Subject: Self-driving parts carts for our repair works

We run the repair works of a state railway. Stores staff spend half the day walking boxes to the benches. We want a self-driving indoor delivery cart with a load deck and a touch screen, 200 a year under one framework tender. Every figure here will be checked at acceptance. Our own fitters must be able to change wheels and battery with hand tools.

It carries 150 kg at 1 m/s. The load needs a clear flat area of 400 x 450 mm, no higher than 250 mm. Its centre may lie 80 mm off the deck's middle and 250 mm above the deck. Boxes drip coolant, which must not reach the electrics.

Limits are 550 mm wide, 700 long and 1,000 high, and it must turn round in an 800 mm aisle. Our platform lifts take 230 kg, cart and load together. Floors are dry concrete with square 5 mm sills, long 1:25 ramps and short 1:12 plates at the lifts.

People share the aisles. It must watch at least 180 degrees, stop from full speed and load within 0.5 m on the level, and hold still on any of these slopes when power fails. A standing person must reach an emergency stop to IEC 60947-5-1. With a dead battery, one person must be able to free it and push it, loaded, with under 50 N. A 100 N forward push on its top must not tip it. The screen should be 7 inches or more, with its middle 700 to 900 mm up.

It works an eight-hour shift, moving half the time. Our docks give 43.2 V at 5 A through two sprung pins, 60 mm apart and 72 mm above the floor.

You are a sheet-metal and machine shop, so please plan without press tools and with one injection mould at most.

The designer's answer:

I start with the forces. I allow 64 kg for the cart, 9 of them steel weights against tipping, so 214 kg gross, or 2,099 N. With 2% rolling resistance, the 1:25 ramp asks 2,099 x (0.04 + 0.02) = 126 N. The 1:12 plate asks 216 N, and setting off on the level at 0.3 m/s² asks 106 N.

The 800 mm aisle settles the steering. A steered wheel with a fixed axle near the tail turns about that axle. With the axle 150 mm from the tail of a 630 mm cart, the nose sweeps a circle of at least 960 mm. Two driven wheels at mid-length, steered by their speed difference, turn the cart about its own middle. Castors carry the corners.

On 140 mm tyres, each wheel then needs 4.4 N m on the long ramp and 7.6 N m on the plate. Gearmotors would do it, but the tyres' inner faces are only 335 mm apart. Two gearmotors of 120 mm would leave 95 mm between them, just where the battery should lie. I take 5.5 inch hub motors without gears, rated 5 N m with a 12 N m peak. At 820°/s they give 1.0 m/s.

**Grip on an uneven floor**

Six wheels on a stiff frame would leave the driven pair hanging in every hollow. Springs over the motors are the usual cure, but a full load needs about 288 N on each tyre. Springs set for that push with 576 N, and the empty cart weighs 628 N, so its castors would share only 52 N.

Instead, the load makes the grip. On each side a rocker carries the motor on its toe, 146 mm ahead of a pivot, and the rear castor under its heel. The castor wheel trails to 112 mm behind the pivot, so the tyre takes 112/258 = 43% of the pivot's load. I estimate 98 N on a tyre empty and 288 N loaded. The front castors are fixed to the frame, 364 mm ahead of the pivots.

The rocker swings 4 degrees each way, which moves the tyre 10 mm. At the foot of a slope the front castors may rise 364 x tan 4° = 25 mm over 218 mm, a change of grade of 6.5 degrees. The 1:12 plate needs 4.8.

Each rocker is milled from 6061-T6. It turns on a ground 12 mm pin in two flanged sintered bushes, inside a 4 mm steel tunnel that is welded in and reamed afterwards. The pin's shoulder stands 0.5 mm outside the tunnel, so the nut seats on the pin and can't squeeze the rocker. Rubber buffers end the swing. The toe buffer takes 860 N under a central load and about 1,290 N under the most offset one, which puts 1,290 x 33 / 383 = 111 MPa of bending in the rocker above the axle groove. The twist from the tyre's offset comes on top, so that section is to be tested.

Each motor has a 10 N m spring-applied brake that closes when power is lost. Together they give 20 / 0.07 = 286 N. A flush lever in the rear face opens both through Bowden cables, without any power.

The high head needs weight low down. Without it the frame holds 87 N m forward, against 84 from a 100 N push at the stop button, and a backward pull on the head lifts the front at just under 100 N. So 5 kg of steel lies on the floor pan under the computer and 3.6 kg in the nose, half on either side of the scanner. Each block hangs on two M5 screws from below. The frame then holds about 108 N m forward, and the backward pull must reach about 110 N.

**A low deck over a tall battery**

The docks' 43.2 V suit twelve lithium iron phosphate cells in series, 38.4 V nominal. Electronics and held brakes draw about 60 W. Rolling loaded takes 42 W at the floor, or about 70 W from the battery at 60% efficiency. At half duty, eight hours need about 760 Wh, so I choose 25 Ah, 960 Wh.

The pack is 140 mm tall and stands between two walls on the floor pan. With its handles it ends at 208 mm, the deck plate starts at 211 and the rubber mat's top is at 217. Under 150 kg spread over 400 x 450 mm, the 3 mm deck sees about 36 MPa across the 230 mm between the walls.

Laser-cut and folded sheet suits 200 a year without press tools. The frame is mostly 3 and 4 mm steel, located by tongues and slots and then welded; the covers are 1.5 mm. Where a cover's screws span several welded pieces, M3 screws get 3.8 mm holes. The one mould goes to the head shell, the largest plastic piece. Neck and bezels are printed in PA12.

For the coolant, the deck keeps no open hole above the electrics. A sponge cord seals the battery hatch's seam, sealant beds the screws and the column's foot, and slits at the corners drain the rim outside the covers.

**Seeing under the load, and being seen**

A laser scanner on top of the head would look over feet and forks. I put it in a 41 mm slot under the deck's front. The wall behind it lies 66 mm back and reaches 235 mm to each side, so it sees 180 + 2 x 15.7 = 211 degrees. Two depth cameras look out about 30 degrees to either side from angled faces below the slot, and a third looks steeply down from the neck.

The 8 inch screen sits on a closed steel column, 122 x 45 x 1.5 mm. A 100 N push at the head's top puts 66 N m on its foot; over 8,500 mm³ that is 8 MPa. The box also hides four cables, with slack and plugs at its foot, so column and head lift off together. The stop button is on top of the head, about 907 mm up. Its two contacts break both the feed and the return of the contactor's coil and the brake relay, without software.

Motor leads pass through slots in the walls, with a free bend that follows the rockers. Every bulkhead crossing has a grommet.

**Building and mending it**

The frame is welded, reamed, tapped and coated. Then come the weights, nose and cameras, rockers and motors, electrics and battery, scanner, covers, deck, column and head. A wheel comes out downwards: four M5 screws free its axle clamp from below, its lead, once its cable tie is cut, unplugs at the driver under the hatch, and its brake cable unhooks. For the battery, the mat lifts off and the seal pulls out of the hatch's seam, then two hatch screws, the battery's plug and four strap screws come out. All of it is hand-tool work.

**What holds and what doesn't**

- Payload and speed: not shown. The rocker's bending and twist under 150 kg are still to be added up, and 820°/s gives 1.0 m/s only on unsquashed tyres, so the drive must run faster.
- Load area: met, 471 x 534 mm behind the column for 400 x 450, and 217 mm high for 250.
- Load position: met. With the load 80 mm behind the middle, a start on peak torque lifts with 95 N m from the load and 7 from the frame, against 187 N m holding.
- Size: met, 482 x 631 x 907 mm of 550 x 700 x 1,000. It turns in a circle of about 695 mm, of 800.
- Lift: the first cart is to be weighed. I estimate 214 kg with its load, against 230.
- Ramps: met on torque, 4.4 of 5 N m and 7.6 of 12; the tyres' grip on 1:12 is to be tested. The 1:12 plate uses the motors' peak range, so only short ones.
- 5 mm sill: to be tested. Lifting the front takes 840 N x 5 mm = 4 J, and the loaded cart brings 17 J at 0.4 m/s. From rest it takes 840 x 15 / 20 = 630 N, against 343 at peak torque, so the cart must be programmed to back off for a run. I expect a square 10 mm sill to need a bevel when loaded.
- View: met, 211 degrees of 180. But the listed scanner isn't rated for personnel detection, which ISO 3691-4 wants at performance level d; a safety scanner must replace it, and as these are wider than its 52 mm, the stand and openings must grow too.
- Stopping: to be tested. (286 + 42) / 214 = 1.53 m/s² gives 0.33 m, or 0.43 m with 0.1 s delay.
- Holding: the brakes suffice, 286 N against 174 N on 1:12; the tyres' grip there is to be tested.
- Emergency stop and screen: the button is in reach at 907 mm, but its entry in the list must still name IEC 60947-5-1. The screen is met, 8 inches with its middle at 786 mm, within 700 to 900.
- Pushing when dead: about 42 N by estimate once it rolls on the level; to be tested. The 1:25 ramp asks 126 N, a miss if the buyer counts ramps; there the cart must be unloaded first, which leaves 38 N. The latched lever also lets it run away on a ramp: it needs a hold-to-release grip.
- 100 N forward push: to be tested. By estimate the push brings 81 N m at the head's top and 84 at the stop button, against 108 holding.
- Shift: not shown. The 760 Wh leave out ramps and starts, and a pack aged to 80% holds 768 of its 960; a measured shift must size it.
- Dock: met, contacts 60 mm apart and 72 mm up, for 43.2 V and 5 A. Hand tools: met, with the cart 110 mm up on blocks for a wheel. Tooling: met, one mould and no press tools.
- Coolant: to be tested.

The weak spots are my own trade-offs. Full braking needs a friction of 286 / 576 = 0.50, and about 0.72 with the load 80 mm ahead of the middle and 250 mm up, as braking shifts weight forward, so an oily floor lengthens the stop. After reversing, the rear castors swing forward and the tyres' share falls to a third. A backward pull on the empty cart's head lifts its front at about 110 N. A load 260 mm behind the middle should stay under 50 kg. To keep heavy boxes off the tail, a ring cut through the black mat shows the white hatch 80 mm round the deck's middle, and a label on the column's back says that any load over 50 kg must have its centre inside it. The label isn't in the model or its list of pieces yet, and no cart should leave without it. A loaded turn on the spot starts slowly, because the castors must scrub round first. Torch reach at the frame's many seams and the edges of the large sheets need checking on the first cart.

Besides the open points above, one more measurement holds up the release: stops on a coolant-wet floor with the full load 80 mm ahead of the middle. The scanner is then set to slow the cart from well beyond that distance, which costs time in busy aisles.

design.py (build123d, millimetres) builds the pieces and their assembly, and ends with product, the parts list, where each made piece names the folder of its shop programs. Its other words: joins: how the copies of a body hold; stops: copies that meet at the end of a range; couples: gears, screws, belts and cables; rolls: how it runs on the floor; cables: drawn only; order: each copy with the way it comes from, and how far; show: about six seconds of the product at work; along: threaded on before the wire is fixed; carries: the load of its use; yearly: how many are made in a year; spec: the ratings, loads, sizes and flows of such a product; drives: what moves each axis; tools: tool points with their payload. Part 1 of 4:

FILE: design.py
"""Factory delivery robot with screen: two braked hub motors, each on a rocker with a rear castor, two front castors, a load deck and a screen head on a column.

It drives toward -y, so its left side is +x. The origin is on the floor, midway between the drive wheels.
"""
from functools import cache
from math import atan2, cos, degrees, radians, sin, tan

from build123d import *


# Sheet, holes and fits
SKIN, BRACKET, FRAME, HEAVY = 1.5, 2, 3, 4  # sheet gauges
SEAM, PLAY = 0.8, 0.5  # between coated panels; round a printed spigot
CLEAR = {2: 2.4, 3: 3.4, 4: 4.5, 5: 5.5, 6: 6.6}
CLINCH = {3: (4.2, 6.3, 1.5), 4: (5.4, 7.9, 2), 5: (6.4, 8.7, 2), 6: (8.7, 11, 4)}  # self-clinching nuts: hole, body, height
STANDOFF = (4.2, 10)  # self-clinching M3 standoffs: hole, length
SUNK_HEAD, SINK = {4: 9, 6: 13.4}, {4: 9, 6: 11}  # ISO 10642 heads, and countersinks that leave a land in 3 mm sheet
GROMMET_HOLE, GROMMET_BORE, GROMMET_D, GROMMET_LIP = 20, 15, 25, 2  # a bootless RJ45 plug passes
LEAD_IN = 0.5
TONGUE_L, TONGUE_DEEP, TONGUE_PLAY = 16, 2.5, 0.2  # laser-cut tongues and slots locate the frame's pieces for welding
FLOAT = {3: 3.8, 6: 7.5}  # wide holes, where a pattern of screws spans several welded pieces, or joins a large moulding to a print

# Body
HALF_W, HALF_L, CORNER = 235, 292, 85
FLOOR_Z, NOSE_Z, FASCIA_Z, BROW_Z, DECK_Z = 48, 104, 139, 180, 211
FLOOR_TOP, SKIRT_Z, COVER_TOP, DECK_TOP = FLOOR_Z + FRAME, FLOOR_Z - SKIN, DECK_Z - 1, DECK_Z + FRAME
RIM_OUT, RIM_W, RIM_H, RIM_R, RIM_Z, MAT = 6, 5, 12, 1.5, 204, 3
BULKHEAD_Y = 160  # the back wall of the lidar slot
BAY_Y = BULKHEAD_Y - FRAME
FACET_IN, FACET_OUT, FACET_R = (60, -256), (163, -195), 6  # the ends of the fascia's angled face, and their blends
TAB_X, TAB_W, TAB_H, TAB_HOLE = 208, 24, 20, 13  # the covers' fixing tabs
HEM, RETURN, EDGE_SCREW_X = 18, 20, 224  # the side panels' bottom and front flanges
PANEL_Y, REAR_SEAM_Y, SWITCH_Y = 106, 200, 152
BUTTON_Z, SOCKET_Z, POST_SCREW_Z, POST_PITCH = 145, 114, (80, 179), 24
FITTING_D, FITTING_HEAD, FITTING_THREAD, FITTING_DEEP = 19, 22, 12, 24  # 19 mm panel fittings
LIGHT_Y, LIGHT_Z, LIGHT_H = (-118, -72, -66, 84), 160.5, 17
BAR_Y, BAR_L, BAR_PITCH, BAR_W, DIFFUSER = -17, 240, 224, 26, 3  # the light bar behind the slots
SONAR_X, SENSOR_Z, DOCK_X, DOCK_Z, DOCK_T, VENT = 110, 145, 30, 72, 8, (42, 4)  # the rear face
RELEASE_Z, RELEASE_CASE, RELEASE_FLANGE, RELEASE_PITCH = 179, (70, 30, 20), (96, 38, 2), 84  # the brakes' hand release in the rear face
RELEASE_PIVOT, RELEASE_BLADE, RELEASE_SWING = (-25, 0, -4), (40, 4), 75  # its lever
OUTLET_X, OUTLET_PITCH, OUTLET_L, SHEATH_D, WIRE_D, WIRE_HOLE, BOWDEN_R = -15, 9, 8, 5, 1.5, 2, 40  # its two Bowden cables

# Frame
WALL_X, WALL_FLANGE, CROSS_Y, CROSS_H = 118, 32, 84, 35
SUPPORT_H, SUPPORT_END, BEAM_Y, RIB_X, RIB_TOP = 28, HALF_L - SKIN - FRAME, -289, WALL_X - FRAME / 2, 88
POST_W, POST_LEG, POST_TOP, POST_NOTCH, POST_PORT = 50, 18, 197, (8, 14), 16
BACKING_L, BACKING_Y, LEDGE_Z, WELL_MOUTH = 290, 30, 188, (143, 198)
HATCH, HATCH_PITCH, HATCH_SEAM, SEAL_D = (254, 366, 82), 346, 2, 3  # the sponge cord in the seam is squeezed by a third
GRIP, GRIP_Y, CUP, CUP_FLANGE, CUP_WALL = (70, 20), 105, (80, 38, 20), 5, 2  # the hatch's hand slot, and the room in the cup under it
CUP_Y, DRAIN_L = GRIP_Y + (CUP[1] - GRIP[1]) / 2, 60
LOOM_X, LANE_X, LANE_Z, SIDE_LANE_X, SIDE_LANE_Z, FEED_X, FEED_Z = 40, 105, 194, 128, 119, 95, 165  # cable ways
MOTOR_TIE, LOOM_TIE, ABREAST = (6, 8), (10, 10), 2.6  # bundle and its height over the mount; half the pitch of two cables
NOSE_WEIGHT, REAR_WEIGHT, WEIGHT_X, WEIGHT_Y = (60, 96, 40), (192, 85, 40), 80, (-214, 207.5)  # steel against tipping: 1.8 kg on either side of the lidar, 5 kg under the computer

# Wheels and suspension
TYRE_D, TYRE_W, HALF_TRACK = 140, 45, 190
AXLE_Z = TYRE_D / 2
CASTOR_X, CASTOR_Y, CASTOR_D, CASTOR_W, CASTOR_H, TRAIL, CASTOR_PITCH = 159, 238, 50, 26, 70, 20, 48
AXLE_D, AXLE_FLATS, BRAKE_D, BRAKE_T, BRAKE_SQUARE = 15, 12, 94, 18, 32
CLAMP_L, CLAMP_R, CLAMP_GAP, CLAMP_PITCH, GROOVE_W = 40, 3, 1, (12, 26), AXLE_D + 0.1
PIN_D, PIN_PLAY, PIN_HEAD, PIN_THREAD, PIN_THREAD_L, PIN_CENTRE, PIN_WASHER = 12, 0.03, (17, 6), 6, 12.5, 2, (17, 3)  # 12 f7
PIN_PROUD = 0.5  # its shoulder stands outside the clevis and takes the nut's 4 N m, so the rocker keeps its end play
BUSH_D, BUSH_OVER, BUSH_L, BUSH_FLANGE, END_PLAY = 18, 0.04, 12, 3, 1  # 18 s7
# The frame stands on the front castors and the rockers' pivots, 364 apart, with its own weight and the load between them.
# Each rocker shares its pivot's load between a drive wheel (43%) and a rear castor, so grip grows with the payload:
# a tyre bears 98 N empty and 288 N under 150 kg. The tyre rises and falls 10 mm, which follows a change of grade of 6.5 degrees, or a hollow of 13 mm.
ARM_L, ARM_BAR, SWING, CASTOR_SWEEP = 146, 32, 4, 48  # pivot to axle, height, degrees each way, room for a raised castor
CLEVIS_W, CLEVIS_FOOT = 2 * (CASTOR_X - WALL_X), FLOOR_TOP - AXLE_Z
CLEVIS_AHEAD, CLEVIS_BEHIND, CLEVIS_NOTCH = 36, 124, (60, 12)  # from the pivot; the notch in its legs clears the raised castor
ARM_W, PIN_GRIP = CLEVIS_W - 2 * (HEAVY + BUSH_FLANGE) - END_PLAY, CLEVIS_W + PIN_PROUD
ARM_HEEL, HEEL_R = CASTOR_Y - ARM_L + 31, 13  # behind the pivot
ARM_STEP, ARM_TOE, TOE_W, TOE_R, ROOT_R = ARM_L - CLAMP_L / 2 - 4, ARM_L + 46, 23, 4, 3  # ahead of it
TOE_X = (TOE_W - ARM_W) / 2
# A buffer sits at each end of a rocker. With 150 kg they take 565 and 860 N and give 1.8 and 2.7 mm (70 Shore A); metal would meet only after 3.9 and 4.5.
BUFFER_D, BUFFER_SEAT_D, BUFFER_SEAT, BUFFER_PROUD, BUFFERS_AT = 20, 19, 6, 6, ((0, 18 - ARM_HEEL), (TOE_X, ARM_TOE - 13))
BUFFER_VENT = 4.2  # lets the air out of the seat as the buffer is pressed in
CLEVIS_ROOF, BRACKET_ROOF = (round((ARM_BAR / 2 + BUFFER_PROUD) * cos(radians(SWING)) + (abs(y) + BUFFER_D / 2) * sin(radians(SWING)), 1) for _, y in BUFFERS_AT)
BRACKET_Y, BRACKET_W, BRACKET_REACH = 55, 29, 36  # the stop over the rocker's toe
GUARD_X, GUARD_W, GUARD_PATH = 189, 62, [(-20, 157), (43, 157), (82, 118), (82, FLOOR_TOP)]  # the mudguard's inside
RELIEF = {5: (3.8, 2), 6: (4.4, 2)}  # thread reliefs: diameter, width
TEETH, MAGNETS, STATOR_R, STACK, SHELL_BORE, SHELL_R, COVER_PCR = 27, 30, 44, 24, 50, 57, 53.5  # the hub motor
CAM_RISE, CAM_ARM, CAM_SWING, CAM_T, ANCHOR, ANCHOR_W = 52, 26, 22, 4, 20, 6  # the release lever on its brake and the cable stops beside it

# Sensors
LIDAR_Y, LIDAR_BASE, LIDAR_D, LIDAR_LAMPS = -226, 52, 40, (-16, -4)
LIDAR_H, LIDAR_PITCH, STAND_W = 72, 40, 64
LIDAR_PLUG, LIDAR_PLUG_Z, LIDAR_LEAD_ROOM = (12, 9, 6, 14), 12, 22  # width, height, length inside and outside the socket
CAMERA, CAMERA_PITCH, BEZEL_PITCH = (50, 17, 14), 34, 62
APERTURES = [(-17, 0, 7.4), (-8.5, 0, 7), (0, 0, 7), (8, 3.2, 5), (8, -3.2, 5), (17, 0, 7.4)]
CAMERA_FACE, BEZEL, BRACKET_SCREW = (45, 14), (70, 33, 2), (38.5, 5.5)

# Column, neck and head
COLUMN_W, COLUMN_FRONT, COLUMN_BACK, COLUMN_TOP, COLUMN_R = 122, -291, -246, 680, 3
FOOT, FOOT_T, NECK_SCREW_X, NECK_SCREW_Z = (174, 52), 5, 33, 664
COLUMN_Y, COLUMN_Z = (COLUMN_FRONT + COLUMN_BACK) / 2, DECK_TOP + FOOT_T
LOOM_HOLE, SPIGOT_Z, SPIGOT_WALL, NECK_ROOM = 28, 655, 1.6, (92, 32)
COUPLING_D, COUPLING_FLANGE, COUPLING_UP, COUPLING_DOWN, COUPLING_H = 20, (24, 2.5), 13, 23, 46  # the connectors at the column's foot
THROAT, CHIN = (COLUMN_FRONT, 683), (-328, 701)  # the ends of the neck's sloping face
WINDOW, WINDOW_ALONG, NECK_CAMERA_DEEP, STRAP_PITCH = (65, 24, 2), 23, 3.2, 74
HEAD_AT, HEAD_TILT, HEAD_W, HEAD_H, HEAD_D, HEAD_R = (0, -314, 795), 13, 208, 172, 62, 20
HEAD_WALL, FACE_T, HEAD_BOSS, HEAD_TAPER, HEAD_PITCH, HEAD_PLATE = 3, 4, 30, 1, (106, 20), (132, 50)
SHELL_DEPTH = HEAD_D - FACE_T
SCREEN, PANEL, SCREEN_Y = (186, 117, 1.5), (180, 111, 5), -9.5
SCREEN_PAD, SCREEN_GAP, SCREEN_BOSS, SCREEN_PITCH = 1, 0.7, 5, (148, 80)  # the foam is squeezed by 30%
CLAMP_DEEP = SCREEN[2] + PANEL[2] + SCREEN_BOSS
EYE_Y, EYE_RECESS, EYE_LENSES, EYE_PITCH, EYE_DEEP = 68, (38, 14), [(0, 8, 2), (11, 7, 3)], 48, 7  # lenses: place, width, corner
SPEAKER_Y, SPEAKER_Z, SPEAKER_D = 2, -35, 36
GRILLE_HOLE, GRILLE = 2, [(4.5, 6, 0), (9, 8, 22.5), (13.5, 8, 22.5)]  # rings round a middle hole: radius, count, first angle from upright
STOP_X, STOP_BACK, STOP_D, STOP_CAP, STOP_RISE, STOP_TRAVEL = -50, 21, 22, 34, 29, 4

# Electrics
BATTERY, BATTERY_Y, PAD, PAD_FITTED, STRAP_W, TRAY_L = (200, 180, 140), -35, 8, 5.5, 60, 232
BATTERY_PLUG, BATTERY_PLUG_X, POLE_PITCH, HANDLE, HANDLE_X = (24, 14, 10, 14), 74, 12, (24, 120, 15), 64
BATTERY_Z = FLOOR_TOP + BRACKET
BATTERY_TOP = BATTERY_Z + BATTERY[2]
DRIVER, DRIVER_Z, DRIVER_PITCH, TERMINAL_Z = (150, 97, 31), 132, (136, 70), 160
LINE_FUSE, LINE_FUSE_AT = (30, 12, 12), (-25, 148, DRIVER_Z + DRIVER[1] / 2)
GEAR_Y, CONTACTOR_X, IMU_X, FUSE_X, CONTACTOR_H, FUSE_H, SHROUD = 100, -50, 3, 60, 61, 28, 6
PLATE, PLATE_PITCH, PLATE_Y, PLATE_Z = (416, 107), 94, 216.5, AXLE_Z + CLEVIS_ROOF + HEAVY
COMPUTER, COMPUTER_PITCH, PORT_Z = (130, 100, 42), (110, 80), PLATE_Z + 32
LANE_RISE = PORT_Z - NOSE_Z - LIDAR_PLUG_Z  # the side lanes climb from the nose to the computer's sockets
BOARD, BOARD_R, BOARD_PITCH, BOARD_X, BOARD_Z = (120, 80, 1.6), 3, (110, 70), 145, PLATE_Z + STANDOFF[1]
POWER_PLUGS = {"battery": (-38, -32), "driver": (-2, -32), "socket": (16, -32), "switch": (30, -32), "computer": (-53, 0), "head": (-53, 11), "control": (-36, 32), "dock": (12, 32)}
CONTROL_PLUGS = {"right light": (-42, -33), "coil": (-29, -33), "battery": (-16, -33), "can": (-3, -33), "imu": (16, -33), "release": (28, -33), "stop": (40, -33), "serial": (52, 0),
                 "left light": (-32, 33), "right sonar": (-16, 33), "left sonar": (0, 33), "dock eye": (16, 33), "power": (36, 32)}
DISPLAY_BOARD, DISPLAY_PITCH, DISPLAY_AT = (120, 76), (110, 66), (0, -12, -46)
CONTACT_D, CONTACT_H, CONTACT_THREAD, CONTACT_L, CONTACT_NUT = 22, 4.5, 5, 20, 4.7

UP, DOWN, LEFT, RIGHT, AHEAD, BEHIND = (0, 0, 1), (0, 0, -1), (1, 0, 0), (-1, 0, 0), (0, -1, 0), (0, 1, 0)
SIDES = {"left": 1, "right": -1}
BOTH = (1, -1)
STANDS = (Align.CENTER, Align.CENTER, Align.MIN)
HANGS = (Align.CENTER, Align.CENTER, Align.MAX)


# ---------------------------------------------------------------- planes, seats and common features
def level(z):
    return Plane.XY.offset(z)


def across(y):
    """Sketch x and z; extrudes forward."""
    return Plane.XZ.offset(-y)


def along(x):
    """Sketch y and z; extrudes to the left."""
    return Plane.YZ.offset(x)


def seat(at, way=UP):
    """The face that a fastener bears on, with its z pointing out of the work."""
    return Plane(at, x_dir=(0, 1, 0) if way[0] else (1, 0, 0), z_dir=way).location


def grid(place, dx, dy=0):
    """Two or four seats about a place."""
    return [place * Pos(s * dx / 2, t * dy / 2) for t in (BOTH if dy else (0,)) for s in (BOTH if dx else (0,))]


def deeper(seats, depth):
    return [s * Pos(0, 0, -depth) for s in seats]


def behind(seats, depth):
    """The seats on the far side of the work."""
    return [s * Rot(180, 0, 0) for s in deeper(seats, depth)]


def within(places, seats):
    return [place * s for place in places for s in seats]


def drill(d, depth, seats):
    with Locations(*seats):
        Cylinder(d / 2, depth, align=HANGS, mode=Mode.SUBTRACT)


def countersink(d, seats):
    with Locations(*seats):
        CounterSinkHole(CLEAR[d] / 2, SINK[d] / 2, counter_sink_angle=90)


def bosses(d, depth, seats):
    with Locations(*seats):
        Cylinder(d / 2, depth, align=HANGS)


def tongues(thickness, seats, depth=TONGUE_DEEP):
    with Locations(*seats):
        Box(TONGUE_L, thickness, depth, align=HANGS)


def slots(thickness, seats):
    with Locations(*seats):
        Box(TONGUE_L + TONGUE_PLAY, thickness + TONGUE_PLAY, FRAME, align=HANGS, mode=Mode.SUBTRACT)


def block(xs, ys, zs, mode=Mode.ADD):
    with Locations((min(xs), min(ys), min(zs))):
        Box(*(max(v) - min(v) for v in (xs, ys, zs)), align=Align.MIN, mode=mode)


def profile(plane, points):
    with BuildSketch(plane) as sketch:
        Polygon(*points, align=None)
    return sketch.sketch


def rounded(plane, width, length, radius):
    with BuildSketch(plane) as sketch:
        RectangleRounded(width, length, radius)
    return sketch.sketch


def plan(z, grow=0):
    """The body's outline, grown or shrunk all round."""
    return rounded(level(z), 2 * (HALF_W + grow), 2 * (HALF_L + grow), CORNER + grow)


def headings(path):
    return [(Vector(b) - Vector(a)).normalized() for a, b in zip(path, path[1:])]


def left_of(path, distance):
    ways = headings(path)
    lefts = [Vector(-w.Y, w.X) for w in (ways[0], *ways, ways[-1])]
    return [Vector(p) + (a + b) * (distance / (1 + a.dot(b))) for p, a, b in zip(path, lefts, lefts[1:])]


def bent(plane, path, thickness, radius=None):
    """The section of a bent sheet whose metal lies to the left of the path. The inside radius is one thickness unless given, for all bends or for each."""
    ways, near, far = headings(path), left_of(path, 0), left_of(path, thickness)
    radii = radius if isinstance(radius, list) else [radius or thickness] * (len(path) - 2)
    with BuildSketch(plane) as section:
        Polygon(*near, *far[::-1], align=None)
        for k, r in enumerate(radii, 1):
            inner, outer = (far[k], near[k]) if ways[k - 1].cross(ways[k]).Z > 0 else (near[k], far[k])
            fillet(section.vertices().sort_by_distance(inner)[0], r)
            fillet(section.vertices().sort_by_distance(outer)[0], r + thickness)
    return section.sketch


def channel(half_width, web, tips):
    """The outside of a U whose web and tips lie at these heights."""
    side = half_width if web > tips else -half_width
    return [(side, tips), (side, web), (-side, web), (-side, tips)]


def threaded_end(d, shoulder, length):
    """Half section from a shoulder to the tip: relief, thread and chamfer. A negative length points down."""
    (root, width), way = RELIEF[d], 1 if length > 0 else -1
    tip, neck = shoulder + length, shoulder + way * width
    return [(root / 2, shoulder), (root / 2, neck), (d / 2, neck), (d / 2, tip - way * d / 10), (0.4 * d, tip), (0, tip)]


# ---------------------------------------------------------------- where things sit
FACET_TURN = degrees(atan2(FACET_OUT[1] - FACET_IN[1], FACET_OUT[0] - FACET_IN[0]))
FACET_X, FACET_Y, CAMERA_Z = (FACET_IN[0] + FACET_OUT[0]) / 2, (FACET_IN[1] + FACET_OUT[1]) / 2, (NOSE_Z + FASCIA_Z) / 2
FACETS = [Pos(s * FACET_X, FACET_Y, CAMERA_Z) * Rot(0, 0, s * FACET_TURN) * Rot(90, 0, 0) for s in BOTH]
CHIN_SLOPE = degrees(atan2(CHIN[1] - THROAT[1], THROAT[0] - CHIN[0]))
SLOPE = Pos(0, *THROAT) * Rot(180 - CHIN_SLOPE, 0, 0) * Pos(0, WINDOW_ALONG)
NECK_CAMERA = SLOPE * Pos(0, 0, -NECK_CAMERA_DEEP)
HEAD = Pos(*HEAD_AT) * Rot(90 - HEAD_TILT, 0, 0)  # z points out of the screen
CASTORS = [Pos(s * CASTOR_X, t * CASTOR_Y, CASTOR_H) for t in (-1, 1) for s in BOTH]
CASTOR_NAMES = [f"{end} {side}" for end in ("front", "rear") for side in SIDES]
HUBS = [seat((s * HALF_TRACK, 0, AXLE_Z), (s, 0, 0)) for s in BOTH]
QUARTER_TURN, HALF_TURN = Rot(0, 0, 90), Rot(0, 0, 180)
BRAKES, BRAKE_CAM = [HUBS[0], HUBS[1] * HALF_TURN], Pos(0, CAM_RISE, -TYRE_W / 2 - BRAKE_T)
PIVOTS = [Pos(s * CASTOR_X, ARM_L, AXLE_Z) * HALF_TURN for s in BOTH]  # y points ahead, to the rocker's toe
PINS = [seat((s * WALL_X, ARM_L, AXLE_Z), (-s, 0, 0)) for s in BOTH]
CLAMPS = [pivot * Pos(-s * TOE_X, ARM_L) for s, pivot in zip(BOTH, PIVOTS)]
CASTOR_SEATS = CASTORS[:2]
BUFFER_BRACKETS = within(grid(Pos(), 2 * WALL_X + BRACKET_W), [HALF_TURN])
GUARDS, RIBS = grid(Pos(), 2 * GUARD_X), grid(Pos(), 2 * RIB_X)
NOSE_WEIGHTS, REAR_WEIGHT_AT = grid(Pos(0, WEIGHT_Y[0], FLOOR_TOP), 2 * WEIGHT_X), Pos(0, WEIGHT_Y[1], FLOOR_TOP)
POSTS = [Pos(HALF_W - SKIN, SWITCH_Y) * Rot(0, 0, -90), *(Pos(s * SONAR_X, HALF_L - SKIN) for s in BOTH)]
LIGHTS = [seat((s * (HALF_W - SKIN), BAR_Y, LIGHT_Z), (-s, 0, 0)) for s in BOTH]
POWER_BUTTON, SOCKET = seat((HALF_W, SWITCH_Y, BUTTON_Z), LEFT), seat((HALF_W, SWITCH_Y, SOCKET_Z), LEFT)
DOCK_EYE, RELEASE = seat((0, HALF_L, SENSOR_Z), BEHIND), seat((0, HALF_L, RELEASE_Z), BEHIND)
SONARS = grid(DOCK_EYE, 2 * SONAR_X)
DOCK = seat((0, HALF_L - SKIN, DOCK_Z), BEHIND)
CONTACTS = grid(Pos(), 2 * DOCK_X)
LIDAR, LIDAR_SOCKET = Pos(0, LIDAR_Y, NOSE_Z), seat((0, LIDAR_BASE / 2, LIDAR_PLUG_Z), BEHIND)
BATTERY_AT, BATTERY_SOCKET = Pos(0, BATTERY_Y, BATTERY_Z), seat((BATTERY_PLUG_X, BATTERY[1] / 2, TERMINAL_Z - BATTERY_Z), BEHIND)
COUPLINGS = grid(seat((0, COLUMN_Y, DECK_Z)), 2 * LOOM_X)
DRIVER_AT = seat((0, BAY_Y, DRIVER_Z), AHEAD)
POWER_BOARD, CONTROL_BOARD = (Pos(s * BOARD_X, PLATE_Y, BOARD_Z) for s in BOTH)
LEVEL_BACK = Vector(0, tan(radians(HEAD_TILT)), -1)  # the face leans, but the head's top and underside run level
CROWN, JAW = (Pos(0, s * HEAD_H / 2, -FACE_T) * Rot(degrees(atan2(SHELL_DEPTH * LEVEL_BACK.Y - s * HEAD_TAPER, SHELL_DEPTH)) - 90, 0, 0) for s in BOTH)
WELL_L = (SHELL_DEPTH - HEAD_WALL / 2) * LEVEL_BACK.length - HEAD_BOSS
STOP, GULLET = CROWN * Pos(STOP_X, STOP_BACK), JAW * Pos(0, 30)
SPEAKERS = [seat((s * (HEAD_W / 2 + HEAD_TAPER * (SPEAKER_Z + FACE_T) / SHELL_DEPTH), SPEAKER_Y, SPEAKER_Z), (s, 0, -HEAD_TAPER / SHELL_DEPTH)) for s in BOTH]
PLUMB = Vector(0, 1, LEVEL_BACK.Y)
SHELL_OPENINGS = [seat(place.position, tuple(way)) for place, way in zip([*SPEAKERS, STOP, GULLET], (LEFT, RIGHT, PLUMB, -PLUMB))]

# Tongues, each where it enters its slot
WALL_FEET = [seat((s * (WALL_X - FRAME / 2), y, FLOOR_TOP)) * QUARTER_TURN for s in BOTH for y in (-50, 110)]
WALL_ENDS = [seat((s * (WALL_X - FRAME / 2), t * BAY_Y, 128), (0, -t, 0)) * QUARTER_TURN for s in BOTH for t in BOTH]
FRONT_FEET, REAR_FEET, BEAM_FEET = ([Pos(s * x, y + FRAME / 2, FLOOR_TOP) for s in BOTH for x in xs] for y, xs in ((-BULKHEAD_Y, (60, 216)), (BAY_Y, (30, 90)), (BEAM_Y, (60,))))
CROSS_ENDS = [seat((s * (WALL_X - FRAME), CROSS_Y + FRAME / 2, 186), (-s, 0, 0)) * QUARTER_TURN for s in BOTH]
SUPPORT_ENDS = grid(seat((0, -BULKHEAD_Y, DECK_Z - HEAVY / 2), AHEAD), 120)
CLEVIS_FEET, SEAT_FEET = (within(grid(Pos(0, y, z), CLEVIS_W - HEAVY), [QUARTER_TURN]) for y, z in ((-45, CLEVIS_FOOT), (58, FLOOR_TOP - CASTOR_H)))
POST_FEET = grid(Pos(0, -FRAME / 2, FLOOR_TOP), 28)
RIB_FEET = within(grid(Pos(0, (BEAM_Y - BAY_Y) / 2, FLOOR_TOP), 0, 40), [QUARTER_TURN])
BRACKET_FEET = [Pos(0, BRACKET_Y + HEAVY / 2, FLOOR_TOP)]
GUARD_FEET = grid(Pos(0, GUARD_PATH[-1][0] + BRACKET / 2, FLOOR_TOP), 40)

DECK_SCREWS = [seat((s * 134, y, DECK_TOP)) for s in BOTH for y in (-145, 127)]
FOOT_SCREWS = grid(seat((0, COLUMN_Y, COLUMN_Z)), 148)
FOOT_FRONT_SCREWS = grid(seat((0, -286.5, COLUMN_Z)), 148)
LOOM_HOLES = deeper(COUPLINGS, DECK_Z - COLUMN_Z)
HATCH_SCREWS = grid(seat((0, 0, DECK_TOP)), 0, HATCH_PITCH)
NOSE_SCREWS = grid(seat((0, -273, NOSE_Z)), 274)
TAB_SCREWS = {name: grid(seat((0, -BAY_Y, z), BEHIND), 2 * TAB_X) for name, z in (("nose", NOSE_Z - TAB_HOLE), ("fascia", FASCIA_Z - TAB_HOLE), ("brow", BROW_Z + TAB_HOLE))}
SLOT_SCREWS = grid(seat((0, -BULKHEAD_Y, 167), AHEAD), 2 * EDGE_SCREW_X)
HEM_SCREWS = {name: [seat((s * EDGE_SCREW_X, y, SKIRT_Z), DOWN) for y in ys] for name, s, ys in (("left", 1, (-135, -90, 90)), ("right", -1, (-135, 90, 185)), ("switch", 1, (116, 190)))}
POST_SCREWS = [s for z in POST_SCREW_Z for s in grid(seat((0, SKIN, z), BEHIND), POST_PITCH)]
CASTOR_SCREWS = grid(seat((0, 0, -2), DOWN), CASTOR_PITCH, CASTOR_PITCH)
ROOF_SCREWS = grid(Pos(0, ARM_L - PLATE_Y, CLEVIS_ROOF + HEAVY + BRACKET), 0, PLATE_PITCH)  # on a clevis
PLATE_SCREWS = within(PIVOTS, ROOF_SCREWS)
RELEASE_SCREWS, OUTLETS = grid(Pos(0, 0, RELEASE_FLANGE[2]), RELEASE_PITCH), grid(Pos(OUTLET_X, 0), 0, OUTLET_PITCH)
CLAMP_SCREWS = grid(seat((0, 0, -ARM_BAR / 2), DOWN), *CLAMP_PITCH)
HUB_SCREWS = [Rot(0, 0, 60 * k) * seat((COVER_PCR, 0, -TYRE_W / 2), DOWN) for k in range(6)]
STAND_SCREWS = grid(seat((0, LIDAR_Y, FLOOR_Z - BRACKET), DOWN), STAND_W + 24, 32)
LIDAR_SCREWS = grid(seat((0, LIDAR_Y, NOSE_Z - BRACKET), DOWN), LIDAR_PITCH, LIDAR_PITCH)
CAMERA_BACK = seat((0, 0, -CAMERA[2] - BRACKET), DOWN)
CAMERA_SCREWS, BEZEL_SCREWS, STRAP_SCREWS = (grid(CAMERA_BACK, pitch) for pitch in (CAMERA_PITCH, BEZEL_PITCH, STRAP_PITCH))
BRACKET_SCREWS = grid(seat((0, NOSE_Z - CAMERA_Z, BRACKET_SCREW[1]), BEHIND), 2 * BRACKET_SCREW[0])
BATTERY_SCREWS = grid(seat((0, BATTERY_Y, BATTERY_Z + FRAME)), 36, TRAY_L - 17)
NOSE_WEIGHT_SCREWS = grid(seat((0, 0, -FRAME), DOWN), 0, 60)  # on a weight
REAR_WEIGHT_SCREWS = grid(seat((0, WEIGHT_Y[1], FLOOR_Z), DOWN), 150)
WEIGHT_SCREWS = within(NOSE_WEIGHTS, NOSE_WEIGHT_SCREWS) + REAR_WEIGHT_SCREWS
DRIVER_SCREWS = behind(grid(DRIVER_AT, *DRIVER_PITCH), FRAME)
GEAR = {"Contactor": (CONTACTOR_X, 50), "Inertial sensor": (IMU_X, 30), "Fuse holder": (FUSE_X, 62)}  # place and screw pitch
GEAR_SCREWS = [s for x, pitch in GEAR.values() for s in grid(seat((x, GEAR_Y, FLOOR_TOP + 3)), pitch)]
COMPUTER_SCREWS = grid(seat((0, PLATE_Y, PLATE_Z), DOWN), *COMPUTER_PITCH)
BOARD_SCREWS = within([POWER_BOARD, CONTROL_BOARD], grid(seat((0, 0, BOARD[2])), *BOARD_PITCH))
LIGHT_STUDS = grid(Pos(0, 0, -SKIN), BAR_PITCH)
DOCK_SCREWS = grid(Pos(0, 0, SKIN), 108)
NECK_SCREWS = [s for y, way in ((COLUMN_FRONT, AHEAD), (COLUMN_BACK, BEHIND)) for s in grid(seat((0, y, NECK_SCREW_Z), way), 2 * NECK_SCREW_X)]
HEAD_PLATE_AT = GULLET * Pos(0, 0, HEAD_WALL)
HEAD_PLATE_SCREWS = grid(Pos(0, -8, HEAVY), *HEAD_PITCH)  # ahead of the crown, where a straight driver reaches them
HEAD_SCREWS = within([HEAD_PLATE_AT], deeper(HEAD_PLATE_SCREWS, HEAVY))
FACE_SCREWS = within(grid(Pos(0, 0, -FACE_T), 172, 141), deeper([seat((0, 0, 0), tuple(LEVEL_BACK))], -HEAD_BOSS - HEAD_WALL))
SCREEN_CLAMPS = grid(seat((0, SCREEN_Y, -CLAMP_DEEP), DOWN), SCREEN_PITCH[0])
SCREEN_SCREWS, PANEL_SCREWS = (grid(Pos(0, 0, BRACKET), 0, pitch) for pitch in (128, SCREEN_PITCH[1]))
SCREEN_BOSSES = grid(seat((0, 0, -CLAMP_DEEP), DOWN), *SCREEN_PITCH)
EYE_SCREWS = grid(seat((0, EYE_Y, -EYE_DEEP - 2), DOWN), EYE_PITCH)
DISPLAY = Pos(*DISPLAY_AT) * Rot(HEAD_TILT, 0, 0)
DISPLAY_SCREWS = grid(Pos(0, 0, BOARD[2]), *DISPLAY_PITCH)


def cable_holes(y, *lanes):
    return [s for x, z in lanes for s in grid(seat((0, y, z), BEHIND), 2 * x)]


LANE, SIDE_LANE = (WALL_X - FRAME - GROMMET_D / 2 - 2, LANE_Z), (WALL_X + GROMMET_D / 2 + 2, SIDE_LANE_Z)
GROMMETS = {"Front bulkhead-1": cable_holes(-BAY_Y, LANE, SIDE_LANE), "Cross member-1": cable_holes(CROSS_Y + FRAME, LANE),
            "Rear bulkhead-1": cable_holes(BULKHEAD_Y, LANE, (SIDE_LANE[0], SIDE_LANE_Z + LANE_RISE), (FEED_X, FEED_Z))}
BACKING_BARS = [*(Pos(s * (HALF_W - SKIN - 1 - RIM_W / 2), BACKING_Y, DECK_Z - RIM_H / 2) * Rot(90, 0, 0) for s in BOTH),
                Pos(0, SKIN - HALF_L + RIM_H / 2, LEDGE_Z + RIM_W / 2) * Rot(0, 90, 0)]


# ---------------------------------------------------------------- welded frame
def make_floor_pan():
    with BuildPart() as pan:
        extrude(plan(FLOOR_Z, -2 * SKIN), FRAME)
        with BuildSketch(level(FLOOR_Z)) as wells:  # for the drive wheels, rockers and rear castors
            inner, outer, toe, hub = WALL_X + HEAVY, WALL_X + CLEVIS_W - HEAVY, -BRAKE_D / 2 - 3, ARM_L - CLEVIS_AHEAD
            waist, tyre = outer - ARM_W + TOE_W, TYRE_D / 2 + 6
            Polygon((inner, toe), (outer, toe), (outer, tyre), (waist, tyre), (waist, hub), (outer, hub), (outer, CASTOR_Y), (inner, CASTOR_Y), align=None)
            with Locations((HALF_TRACK, 0)):
                Rectangle(TYRE_W + 8, 2 * tyre)
            with Locations((CASTOR_X, CASTOR_Y)):
                Circle(CASTOR_SWEEP)
            fillet([v for v in wells.vertices() if v.Y < CASTOR_Y - 1], 8)
            with Locations((WELL_MOUTH[0], CASTOR_Y)):  # open to the corner, where only a sliver would stay
                Rectangle(WELL_MOUTH[1] - WELL_MOUTH[0], HALF_L - CASTOR_Y, align=Align.MIN)
            mirror(about=Plane.YZ)
            with Locations((0, -CASTOR_Y)), GridLocations(2 * CASTOR_X, 0, 2, 1):
                RectangleRounded(72, 72, 16)
            with Locations((0, LIDAR_Y + LIDAR_LEAD_ROOM / 2)):  # the lidar passes with its plug in
                RectangleRounded(STAND_W + 5, LIDAR_BASE + 4 + LIDAR_LEAD_ROOM, 2)
        extrude(amount=FRAME, mode=Mode.SUBTRACT)
        slots(FRAME, WALL_FEET + FRONT_FEET + REAR_FEET + BEAM_FEET + within(RIBS, RIB_FEET) + within(POSTS, POST_FEET))
        slots(HEAVY, within(PIVOTS, CLEVIS_FEET) + within(CASTOR_SEATS, SEAT_FEET) + within(BUFFER_BRACKETS, BRACKET_FEET))
        slots(BRACKET, within(GUARDS, GUARD_FEET))
        drill(3, 10, [*STAND_SCREWS, *(s for row in HEM_SCREWS.values() for s in row)])
        drill(CLINCH[4][0], 10, GEAR_SCREWS)
        drill(CLINCH[5][0], 10, BATTERY_SCREWS)
        drill(CLEAR[5], 10, WEIGHT_SCREWS)
        drill(11, PLATE_Z, behind(COMPUTER_SCREWS, 0))  # for the driver, and for cooling air
    return pan.part


def make_left_wall():
    inner = WALL_X - FRAME
    with BuildPart() as wall:
        extrude(bent(across(0), [(WALL_X + WALL_FLANGE, DECK_Z), (inner, DECK_Z), (inner, FLOOR_TOP)], FRAME), BAY_Y, both=True)
        with BuildSketch(along(inner)):
            with Locations((0, AXLE_Z + 10)):  # the motor cable rides in this slot
                SlotOverall(52, 22, rotation=90)
            with Locations((BAY_Y, AXLE_Z)):  # this notch keeps the pivot pin's head from turning
                RectangleRounded(2 * (BAY_Y - ARM_L) + PIN_HEAD[0] + 6, PIN_HEAD[0] + 0.8, 2)
            with Locations((-70, 150)):
                RectangleRounded(110, 60, 15)
        extrude(amount=FRAME, mode=Mode.SUBTRACT)
        drill(CLINCH[6][0], 2 * FRAME, DECK_SCREWS[:2])
        tongues(FRAME, WALL_FEET[:2] + WALL_ENDS[:2])
        slots(FRAME, CROSS_ENDS)
    return wall.part


def make_right_wall():
    with BuildPart() as wall:
        mirror(make_left_wall(), Plane.YZ)
    return wall.part


def make_front_bulkhead():
    with BuildPart() as bulkhead:
        block((2 - HALF_W, HALF_W - 2), (-BULKHEAD_Y, -BAY_Y), (FLOOR_TOP, DECK_Z))
        drill(GROMMET_HOLE, FRAME, GROMMETS["Front bulkhead-1"])
        drill(CLEAR[4], FRAME, [*SLOT_SCREWS, *(s for row in TAB_SCREWS.values() for s in row)])
        tongues(FRAME, FRONT_FEET)
        slots(FRAME, WALL_ENDS)
        slots(HEAVY, SUPPORT_ENDS)
    return bulkhead.part


def make_rear_bulkhead():
    """Stands between the clevises, with a shoulder on the roof of each."""
    top, shoulder = WALL_X + WALL_FLANGE, 30
    half = [(WALL_X, FLOOR_TOP), (WALL_X, PLATE_Z), (top + shoulder, PLATE_Z), (top + shoulder, PLATE_Z + 6), (top, PLATE_Z + 6 + shoulder), (top, DECK_Z)]
    with BuildPart() as bulkhead:
        extrude(profile(across(BULKHEAD_Y), half + [(-x, z) for x, z in half[::-1]]), FRAME)
        drill(GROMMET_HOLE, FRAME, GROMMETS["Rear bulkhead-1"])
        drill(CLEAR[4], FRAME, DRIVER_SCREWS)
        tongues(FRAME, REAR_FEET)
        slots(FRAME, WALL_ENDS)
        slots(HEAVY, within([HALF_TURN], SUPPORT_ENDS))
    return bulkhead.part


def make_cross_member():
    with BuildPart() as member:
        block((FRAME - WALL_X, WALL_X - FRAME), (CROSS_Y, CROSS_Y + FRAME), (DECK_Z - CROSS_H, DECK_Z))
        drill(GROMMET_HOLE, FRAME, GROMMETS["Cross member-1"])
        tongues(FRAME, CROSS_ENDS)
    return member.part


def make_deck_support():
    """Reaches over the lidar to carry the column and the brow; a second one carries the deck's tail."""
    with BuildPart() as support:
        extrude(bent(across(-BULKHEAD_Y), channel(WALL_X, DECK_Z, DECK_Z - SUPPORT_H), HEAVY), SUPPORT_END - BULKHEAD_Y)
        drill(CLINCH[6][0], 12, FOOT_SCREWS)
        drill(COUPLING_D + 0.2, HEAVY, COUPLINGS)
        drill(10, 12, [s * Pos(0, -2) for s in FOOT_FRONT_SCREWS])  # notches for the screws' tips
        drill(4, FRAME + HEAVY, HATCH_SCREWS[1:])  # drilled and tapped from a template after welding
        tongues(HEAVY, SUPPORT_ENDS)
        block((-WALL_X, WALL_X), (-HALF_L, SKIN - HALF_L + RIM_H + 2), (LEDGE_Z - PLAY, LEDGE_Z + RIM_W + PLAY), Mode.SUBTRACT)  # takes the brow's bar
    return support.part


def make_castor_seat():
    """Carries a front castor; it is welded to pan and bulkhead, and along the nose rib, which continues the wall."""
    reach = CASTOR_Y - BULKHEAD_Y
    with BuildPart() as saddle:
        extrude(bent(across(reach), channel(CLEVIS_W / 2, HEAVY, FLOOR_TOP - CASTOR_H), HEAVY), reach + 34)
        drill(CLINCH[6][0], 2 + HEAVY, CASTOR_SCREWS)
        tongues(HEAVY, SEAT_FEET)
    return saddle.part


def make_clevis():
    """A tunnel over the rocker, welded to pan, wall and bulkhead; its roof meets the buffer on the rocker's heel and carries the electronics plate."""
    with BuildPart() as clevis:
        extrude(bent(across(CLEVIS_AHEAD), channel(CLEVIS_W / 2, CLEVIS_ROOF + HEAVY, CLEVIS_FOOT), HEAVY), CLEVIS_AHEAD + CLEVIS_BEHIND)
        with BuildSketch(along(0)), Locations((-CLEVIS_BEHIND, CLEVIS_FOOT)):
            RectangleRounded(2 * CLEVIS_NOTCH[0], 2 * CLEVIS_NOTCH[1], HEAVY)
        extrude(amount=CLEVIS_W, both=True, mode=Mode.SUBTRACT)
        tongues(HEAVY, CLEVIS_FEET)
        drill(PIN_D, CLEVIS_W, [seat((CLEVIS_W / 2, 0, 0), LEFT)])  # 12 H8, reamed in line after welding
        drill(4, BRACKET + HEAVY, ROOF_SCREWS)
    return clevis.part


def make_buffer_bracket():
    roof = AXLE_Z + BRACKET_ROOF
    with BuildPart() as bracket:
        extrude(bent(along(0), [(BRACKET_Y - BRACKET_REACH, roof), (BRACKET_Y, roof), (BRACKET_Y, FLOOR_TOP)], HEAVY), BRACKET_W / 2, both=True)
        tongues(HEAVY, BRACKET_FEET)
    return bracket.part


def make_mudguard():
    """Keeps what the tyre throws off the boards in the tail."""
    with BuildPart() as guard:
        extrude(bent(along(0), GUARD_PATH, BRACKET), GUARD_W / 2, both=True)
        tongues(BRACKET, GUARD_FEET)
    return guard.part


def make_nose_rib():
    with BuildPart() as rib:
        block((-FRAME / 2, FRAME / 2), (BEAM_Y + FRAME, -BULKHEAD_Y), (FLOOR_TOP, RIB_TOP))
        tongues(FRAME, RIB_FEET)
    return rib.part


def make_nose_beam():
    top = NOSE_Z - SKIN
    with BuildPart() as beam:
        extrude(bent(along(0), [(BEAM_Y + 25, top), (BEAM_Y, top), (BEAM_Y, FLOOR_TOP)], FRAME), HALF_W - CORNER - 3, both=True)
        drill(CLINCH[5][0], 10, NOSE_SCREWS)
        tongues(FRAME, BEAM_FEET)
    return beam.part


def make_nose_weight():
    """One on either side of the lidar; they hold the front down when the head is pulled back."""
    with BuildPart() as weight:
        Box(*NOSE_WEIGHT, align=STANDS)
        drill(5, FRAME + 12, NOSE_WEIGHT_SCREWS)
    return weight.part


def make_rear_weight():
    """Lies under the computer and holds the tail down when the head is pushed forward."""
    with BuildPart() as weight:
        with Locations(REAR_WEIGHT_AT):
            Box(*REAR_WEIGHT, align=STANDS)
        drill(5, FRAME + 12, REAR_WEIGHT_SCREWS)
        drill(11, PLATE_Z, behind(COMPUTER_SCREWS, 0))  # continues the floor pan's front holes; the rear ones lie behind it
    return weight.part


def make_panel_post():
    with BuildPart() as post:
        extrude(bent(level(FLOOR_TOP), [(POST_W / 2, 0), (-POST_W / 2 - 6, 0), (-POST_W / 2 - 6, -POST_LEG)], FRAME), POST_TOP - FLOOR_TOP)
        with BuildSketch(across(0)):  # clears the nuts of the panel fittings
            with Locations((0, (BUTTON_Z + SOCKET_Z) / 2)):
                SlotCenterToCenter(BUTTON_Z - SOCKET_Z, 30, rotation=90)
        extrude(amount=FRAME, mode=Mode.SUBTRACT)
        drill(3, SKIN + FRAME, POST_SCREWS)  # drilled and tapped from a template after welding
        drill(POST_PORT, FRAME, [seat((SWITCH_Y - ARM_L, 0, AXLE_Z), BEHIND)])  # reamer and socket reach the left pivot through it
        block((-POST_W, 0), (-POST_LEG, POST_NOTCH[0] - POST_LEG), (FLOOR_TOP, FLOOR_TOP + POST_NOTCH[1]), Mode.SUBTRACT)  # clears a raised castor
        tongues(FRAME, POST_FEET, SKIN)
    return post.part


# ---------------------------------------------------------------- suspension
def rocker_plan():
    half, hub = ARM_W / 2, ARM_BAR / 2
    with BuildSketch() as outline:
        Polygon((-half, -ARM_HEEL), (half, -ARM_HEEL), (half, hub), (TOE_W - half, hub), (TOE_W - half, ARM_TOE), (-half, ARM_TOE), align=None)
        fillet(outline.vertices().group_by(Axis.Y)[0] + outline.vertices().sort_by_distance((TOE_W - half, hub))[:1], HEEL_R)
        fillet(outline.vertices().group_by(Axis.Y)[-1] + outline.vertices().sort_by_distance((half, hub))[:1], TOE_R)
    return outline.sketch


def make_right_rocker():
    """A rear castor under its heel, a wide hub on the pivot, and a narrow toe that holds the motor's axle beside the brake."""
    half = ARM_BAR / 2
    side = [(-ARM_HEEL, 0), (-half, 0), (-half, -half), (ARM_STEP, -half), (ARM_STEP, CLAMP_GAP / 2), (ARM_TOE, CLAMP_GAP / 2), (ARM_TOE, half), (-ARM_HEEL, half)]
    with BuildPart() as rocker:
        extrude(profile(along(0), side), ARM_W / 2, both=True)
        fillet([rocker.edges().filter_by(Axis.X).sort_by_distance((0, *side[k]))[0] for k in (1, 4)], ROOT_R)
        extrude(rocker_plan(), half, both=True, mode=Mode.INTERSECT)
        drill(BUSH_D, ARM_W, [seat((ARM_W / 2, 0, 0), LEFT)])  # 18 H7 for the bushes
        chamfer(rocker.edges(Select.LAST).filter_by(GeomType.CIRCLE), LEAD_IN)
        with Locations((TOE_X, ARM_L, 0)):
            Box(TOE_W, GROOVE_W, AXLE_FLATS, mode=Mode.SUBTRACT)
        drill(5, ARM_BAR, within([Pos(TOE_X, ARM_L)], CLAMP_SCREWS))
        drill(6, ARM_BAR, within([Pos(0, ARM_L - CASTOR_Y)], CASTOR_SCREWS))
        buffer_seats = [Pos(x, y, half) for x, y in BUFFERS_AT]
        drill(BUFFER_SEAT_D, BUFFER_SEAT, buffer_seats)
        chamfer(rocker.edges(Select.LAST).filter_by(GeomType.CIRCLE).group_by(Axis.Z)[-1], LEAD_IN)
        drill(BUFFER_VENT, ARM_BAR, buffer_seats)
    return rocker.part


def make_left_rocker():
    with BuildPart() as rocker:
        mirror(make_right_rocker(), Plane.YZ)
    return rocker.part


def make_axle_clamp():
    """Squeezes the axle's flats against the rocker with four M5 at 4 N m, 16 kN; a gap stays between the two. The wheel drops out when they are undone from below."""
    with BuildPart() as clamp:
        extrude(rounded(level(-ARM_BAR / 2), TOE_W, CLAMP_L, CLAMP_R), (ARM_BAR - CLAMP_GAP) / 2)
        Box(TOE_W, GROOVE_W, AXLE_FLATS, mode=Mode.SUBTRACT)
        drill(CLEAR[5], ARM_BAR, CLAMP_SCREWS)
    return clamp.part


def make_pivot_pin():
    r = (PIN_D - PIN_PLAY) / 2
    with BuildPart() as pin:
        with BuildSketch():
            RegularPolygon(PIN_HEAD[0] / 2, 6, major_radius=False)
        extrude(amount=PIN_HEAD[1])
        revolve(profile(Plane.XZ, [(0, 0), (r, 0), (r, LEAD_IN - PIN_GRIP), (r - LEAD_IN, -PIN_GRIP), *threaded_end(PIN_THREAD, -PIN_GRIP, -PIN_THREAD_L)]))
        with Locations((0, 0, -PIN_GRIP - PIN_THREAD_L)):  # centre hole
            Cone(PIN_CENTRE * tan(radians(30)), 0, PIN_CENTRE, align=STANDS, mode=Mode.SUBTRACT)
    return pin.part


def make_buffer():
    with BuildPart() as buffer:
        Cylinder(BUFFER_D / 2, BUFFER_SEAT + BUFFER_PROUD, align=STANDS)
    return buffer.part


@cache
def make_ring(bore, outside, height):
    with BuildPart() as ring:
        Cylinder(outside / 2, height, align=STANDS)
        Hole(bore / 2)
    return ring.part


# ---------------------------------------------------------------- covers
FASCIA_HALF = [FACET_IN, FACET_OUT, (HALF_W, FACET_OUT[1]), (HALF_W, -BAY_Y - SEAM)]
FASCIA_PATH = [(-x, y) for x, y in FASCIA_HALF[::-1]] + FASCIA_HALF
FASCIA_RADII = [SKIN, *[FACET_R] * 4, SKIN]

def front_band(bottom, top):
    with BuildPart() as band:
        extrude(bent(level(bottom), channel(HALF_W, -HALF_L, -BAY_Y - SEAM), SKIN, CORNER - SKIN), top - bottom)
    return band.part


def fixing_tabs(face_z, way):
    """Ends a level cover plate at the bulkhead, and bends two tabs from it, up (1) or down (-1)."""
    root = -BULKHEAD_Y - 5
    block((-HALF_W, HALF_W), (-BULKHEAD_Y - SEAM, HALF_L), (0, DECK_Z), Mode.SUBTRACT)
    for x in (TAB_X, -TAB_X):
        block((x - TAB_W / 2 - 2, x + TAB_W / 2 + 2), (root, 0), (0, DECK_Z), Mode.SUBTRACT)
        extrude(bent(along(x), [(root, face_z), (-BULKHEAD_Y, face_z), (-BULKHEAD_Y, face_z + way * TAB_H)][::way], SKIN), TAB_W / 2, both=True)
        drill(CLINCH[4][0], SKIN, [seat((x, -BULKHEAD_Y, face_z + way * TAB_HOLE), BEHIND)])


def make_nose_band():
    return front_band(SKIRT_Z, NOSE_Z)


def make_nose_top():
    opening = [(FACET_IN[0] - 1, FACET_IN[1] + 3), (FACET_OUT[0] - 1, FACET_OUT[1] + 3), (FACET_OUT[0] - 1, 0)]
    with BuildPart() as top:
        extrude(plan(NOSE_Z, -SKIN), -SKIN)
        fixing_tabs(NOSE_Z, -1)
        extrude(profile(level(NOSE_Z), [(-x, y) for x, y in opening[::-1]] + opening), -SKIN, mode=Mode.SUBTRACT)
        drill(CLEAR[5], SKIN, NOSE_SCREWS)
        drill(CLEAR[3], SKIN, within(FACETS, BRACKET_SCREWS))
    return top.part


def make_fascia():
    with BuildPart() as fascia:
        extrude(bent(level(NOSE_Z), FASCIA_PATH, SKIN, FASCIA_RADII), FASCIA_Z - NOSE_Z)
        for facet in FACETS:
            extrude(rounded(Plane(facet), CAMERA[0] + 0.6, CAMERA[1] + 0.6, 6), -SKIN, mode=Mode.SUBTRACT)
            drill(7.6, SKIN, grid(facet, BEZEL_PITCH))
    return fascia.part


def make_fascia_top():
    with BuildPart() as top:
        extrude(profile(level(FASCIA_Z), left_of(FASCIA_PATH, 0.8 * SKIN)), -SKIN)
        extrude(bent(level(FASCIA_Z), FASCIA_PATH, SKIN, FASCIA_RADII), -SKIN, mode=Mode.SUBTRACT)
        fixing_tabs(FASCIA_Z, -1)
        extrude(rounded(Plane((0, LIDAR_Y - 2, FASCIA_Z)), LIDAR_BASE + 3, LIDAR_BASE + 10, 3), -SKIN, mode=Mode.SUBTRACT)
    return top.part


def make_brow_band():
    return front_band(BROW_Z, COVER_TOP)


def make_brow_soffit():
    with BuildPart() as soffit:
        extrude(plan(BROW_Z, -SKIN), SKIN)
        fixing_tabs(BROW_Z, 1)
    return soffit.part


def side_sheet(side, front, rear, screws):
    """A flat flank with its bottom flange, which is screwed under the floor pan."""
    path = [(side * (HALF_W - HEM), SKIRT_Z), (side * HALF_W, SKIRT_Z), (side * HALF_W, COVER_TOP)]
    extrude(bent(across(rear), path[::side], SKIN), rear - front)
    drill(FLOAT[3], SKIN, screws)


def side_panel(name, rear):
    side, (tip, short, long, end), half = SIDES[name], LIGHT_Y, LIGHT_H / 2
    front = 5 - BAY_Y
    with BuildPart() as panel:
        side_sheet(side, front, rear, HEM_SCREWS[name])
        path = [(side * (HALF_W - RETURN), -BAY_Y), (side * HALF_W, -BAY_Y), (side * HALF_W, front)]
        extrude(bent(level(COVER_TOP), path[::side], SKIN), FLOOR_TOP + 0.5 - COVER_TOP)
        drill(CLINCH[4][0], FRAME + SKIN, SLOT_SCREWS)
        with BuildSketch(along(side * HALF_W)), Locations((0, LIGHT_Z)):  # an arrow and a bar of light
            Polygon((tip, 2), (tip + 8, -half), (short, -half), (short - 2, half), (tip + 8, half), align=None)
            Polygon((long + 2, -half), (end, -half), (end, half), (long, half), align=None)
        extrude(amount=SKIN, both=True, mode=Mode.SUBTRACT)
        drill(3, SKIN, within(LIGHTS, deeper(LIGHT_STUDS, -SKIN)))
    return panel.part


def make_left_panel():
    return side_panel("left", PANEL_Y - SEAM)


def make_right_panel():
    return side_panel("right", REAR_SEAM_Y - SEAM)


def make_switch_panel():
    with BuildPart() as panel:
        side_sheet(1, PANEL_Y, REAR_SEAM_Y - SEAM, HEM_SCREWS["switch"])
        drill(FITTING_D + 0.2, SKIN, [POWER_BUTTON, SOCKET])
        drill(FLOAT[3], SKIN, within(POSTS[:1], POST_SCREWS))
    return panel.part


def make_rear_cover():
    with BuildPart() as cover:
        extrude(bent(level(SKIRT_Z), channel(HALF_W, HALF_L, REAR_SEAM_Y), SKIN, CORNER - SKIN), COVER_TOP - SKIRT_Z)
        drill(FITTING_D + 0.2, SKIN, [DOCK_EYE, *SONARS])
        drill(FLOAT[3], SKIN, within(POSTS[1:], POST_SCREWS))
        drill(CLEAR[4], SKIN, within([DOCK], DOCK_SCREWS))
        drill(CONTACT_D + 6, SKIN, within([DOCK], deeper(CONTACTS, -SKIN)))
        extrude(rounded(Plane(RELEASE), RELEASE_CASE[0] + SEAM, RELEASE_CASE[1] + SEAM, 4), -SKIN, mode=Mode.SUBTRACT)
        drill(CLINCH[3][0], RELEASE_FLANGE[2] + SKIN, within([RELEASE], RELEASE_SCREWS))
        with BuildSketch(across(HALF_L)):  # vents behind the computer
            with Locations((0, 110)), GridLocations(50, 9, 3, 3):
                SlotOverall(*VENT)
            with Locations((0, 141.5)), GridLocations(100, 9, 2, 4):
                SlotOverall(*VENT)
        extrude(amount=SKIN, mode=Mode.SUBTRACT)
    return cover.part


def make_diffuser():
    with BuildPart() as diffuser:
        extrude(rounded(level(0), BAR_L, BAR_W, 3), DIFFUSER)
        drill(CLEAR[4], DIFFUSER, grid(Pos(0, 0, DIFFUSER), BAR_PITCH))  # room to grow when warm
    return diffuser.part


def make_camera_bezel():
    with BuildPart() as bezel:
        extrude(rounded(level(0), *BEZEL[:2], 5), BEZEL[2])
        chamfer(bezel.edges().group_by(Axis.Z)[-1], 0.8)
        with BuildSketch():
            SlotOverall(CAMERA_FACE[0] + 1, CAMERA_FACE[1] + 1)
        extrude(amount=BEZEL[2], mode=Mode.SUBTRACT)
        bosses(7, CAMERA[2], deeper(BEZEL_SCREWS, BRACKET))
        drill(4, 7, deeper(BEZEL_SCREWS, BRACKET))
    return bezel.part


# ---------------------------------------------------------------- brackets and carriers
def make_camera_bracket():
    top, back = NOSE_Z - SKIN - CAMERA_Z, -CAMERA[2] - BRACKET
    with BuildPart() as bracket:
        extrude(bent(along(0), [(top - BRACKET, 11), (top - BRACKET, back), (10, back)], BRACKET), BRACKET_SCREW[0] + 5.5, both=True)
        drill(CLEAR[3], BRACKET, CAMERA_SCREWS + BEZEL_SCREWS)
        extrude(rounded(Plane(CAMERA_BACK), 15, 9, 2), -BRACKET, mode=Mode.SUBTRACT)  # passes a USB-C plug, 12.35 x 6.5
        drill(CLINCH[3][0], SKIN + BRACKET, BRACKET_SCREWS)
    return bracket.part


def make_camera_strap():
    with BuildPart() as strap:
        extrude(rounded(Plane(CAMERA_BACK), STRAP_PITCH + 10, CAMERA[1], 2), -BRACKET)
        drill(CLEAR[3], BRACKET, CAMERA_SCREWS + STRAP_SCREWS)
        extrude(rounded(Plane(CAMERA_BACK), 15, 9, 2), -BRACKET, mode=Mode.SUBTRACT)  # passes a USB-C plug, 12.35 x 6.5
    return strap.part


def hat(half_width, foot, bottom, top):
    """The underside of a top-hat section."""
    return [(-half_width - foot, bottom), (-half_width, bottom), (-half_width, top), (half_width, top), (half_width, bottom), (half_width + foot, bottom)]


def make_lidar_stand():
    with BuildPart() as stand:
        extrude(bent(across(LIDAR_Y), hat(STAND_W / 2 - BRACKET, 22, FLOOR_Z - BRACKET, NOSE_Z - BRACKET), BRACKET), LIDAR_BASE / 2 - 1, both=True)
        drill(CLEAR[3], BRACKET, STAND_SCREWS)
        drill(CLEAR[3], BRACKET, LIDAR_SCREWS)
    return stand.part


def make_battery_tray():
    with BuildPart() as tray:
        extrude(bent(across(BATTERY_Y), channel(BATTERY[0] / 2 + 2 * BRACKET, FLOOR_TOP, FLOOR_TOP + 13), BRACKET), TRAY_L / 2, both=True)
        drill(CLEAR[5], FRAME + BRACKET, BATTERY_SCREWS)
    return tray.part


def make_battery_strap():
    inside = BATTERY[1] / 2 + 1.5
    path = hat(inside, TRAY_L / 2 - inside, BATTERY_Z, BATTERY_TOP + PAD_FITTED)  # the foam presses with about 300 N
    with BuildPart() as strap:
        extrude(bent(along(0), [(BATTERY_Y + y, z) for y, z in path], FRAME), STRAP_W / 2, both=True)
        drill(CLEAR[5], FRAME, BATTERY_SCREWS)
    return strap.part


def make_battery_pad():
    with BuildPart() as pad:
        extrude(rounded(level(0), STRAP_W - 10, BATTERY[1] - 30, 3), PAD)
    return pad.part


def make_electronics_plate():
    with BuildPart() as plate:
        extrude(rounded(Plane((0, PLATE_Y, PLATE_Z)), *PLATE, 16), BRACKET)
        drill(CLEAR[4], BRACKET, PLATE_SCREWS + COMPUTER_SCREWS)
        drill(STANDOFF[0], 20, BOARD_SCREWS)
    return plate.part


def make_power_board():
    with BuildPart() as board:
        extrude(rounded(level(0), *BOARD[:2], BOARD_R), BOARD[2])
        with GridLocations(*BOARD_PITCH, 2, 2):
            Hole(3.2 / 2)
    return board.part


def make_control_board():
    return make_power_board()


def make_dock_block():
    with BuildPart() as insulator:
        extrude(rounded(level(0), 124, 34, 4), -DOCK_T)
        drill(CLEAR[CONTACT_THREAD], DOCK_T, CONTACTS)
        drill(4, SKIN + DOCK_T, DOCK_SCREWS)
    return insulator.part


def make_dock_contact():
    r = CONTACT_D / 2
    with BuildPart() as contact:
        revolve(profile(Plane.XZ, [(0, CONTACT_H), (r - 1, CONTACT_H), (r, CONTACT_H - 1), (r, 0), *threaded_end(CONTACT_THREAD, 0, -CONTACT_L)]))
    return contact.part


# ---------------------------------------------------------------- deck and column
def hatch_plan(z, grow=0):
    return rounded(level(z), HATCH[0] + 2 * grow, HATCH[1] + 2 * grow, HATCH[2] + grow)


def make_deck():
    """No hole in it stays open: screws and the column's foot are bedded in sealant, and a cord seals the hatch."""
    apex = CORNER * (1 - cos(radians(45)))
    with BuildPart() as deck:
        extrude(plan(DECK_Z, RIM_OUT - RIM_W), FRAME)
        drill(DRAIN_L, FRAME, grid(Pos(0, 0, DECK_TOP), 2 * (HALF_W - apex), 2 * (HALF_L - apex)))  # a slit at each corner drains the rim, outside the covers
        extrude(plan(DECK_Z), FRAME)
        countersink(6, DECK_SCREWS)
        drill(FLOAT[6], 10, FOOT_SCREWS)
        drill(3, 10, FOOT_FRONT_SCREWS)
        drill(LOOM_HOLE, 10, LOOM_HOLES)
        extrude(hatch_plan(DECK_Z, HATCH_SEAM), FRAME, mode=Mode.SUBTRACT)
    return deck.part
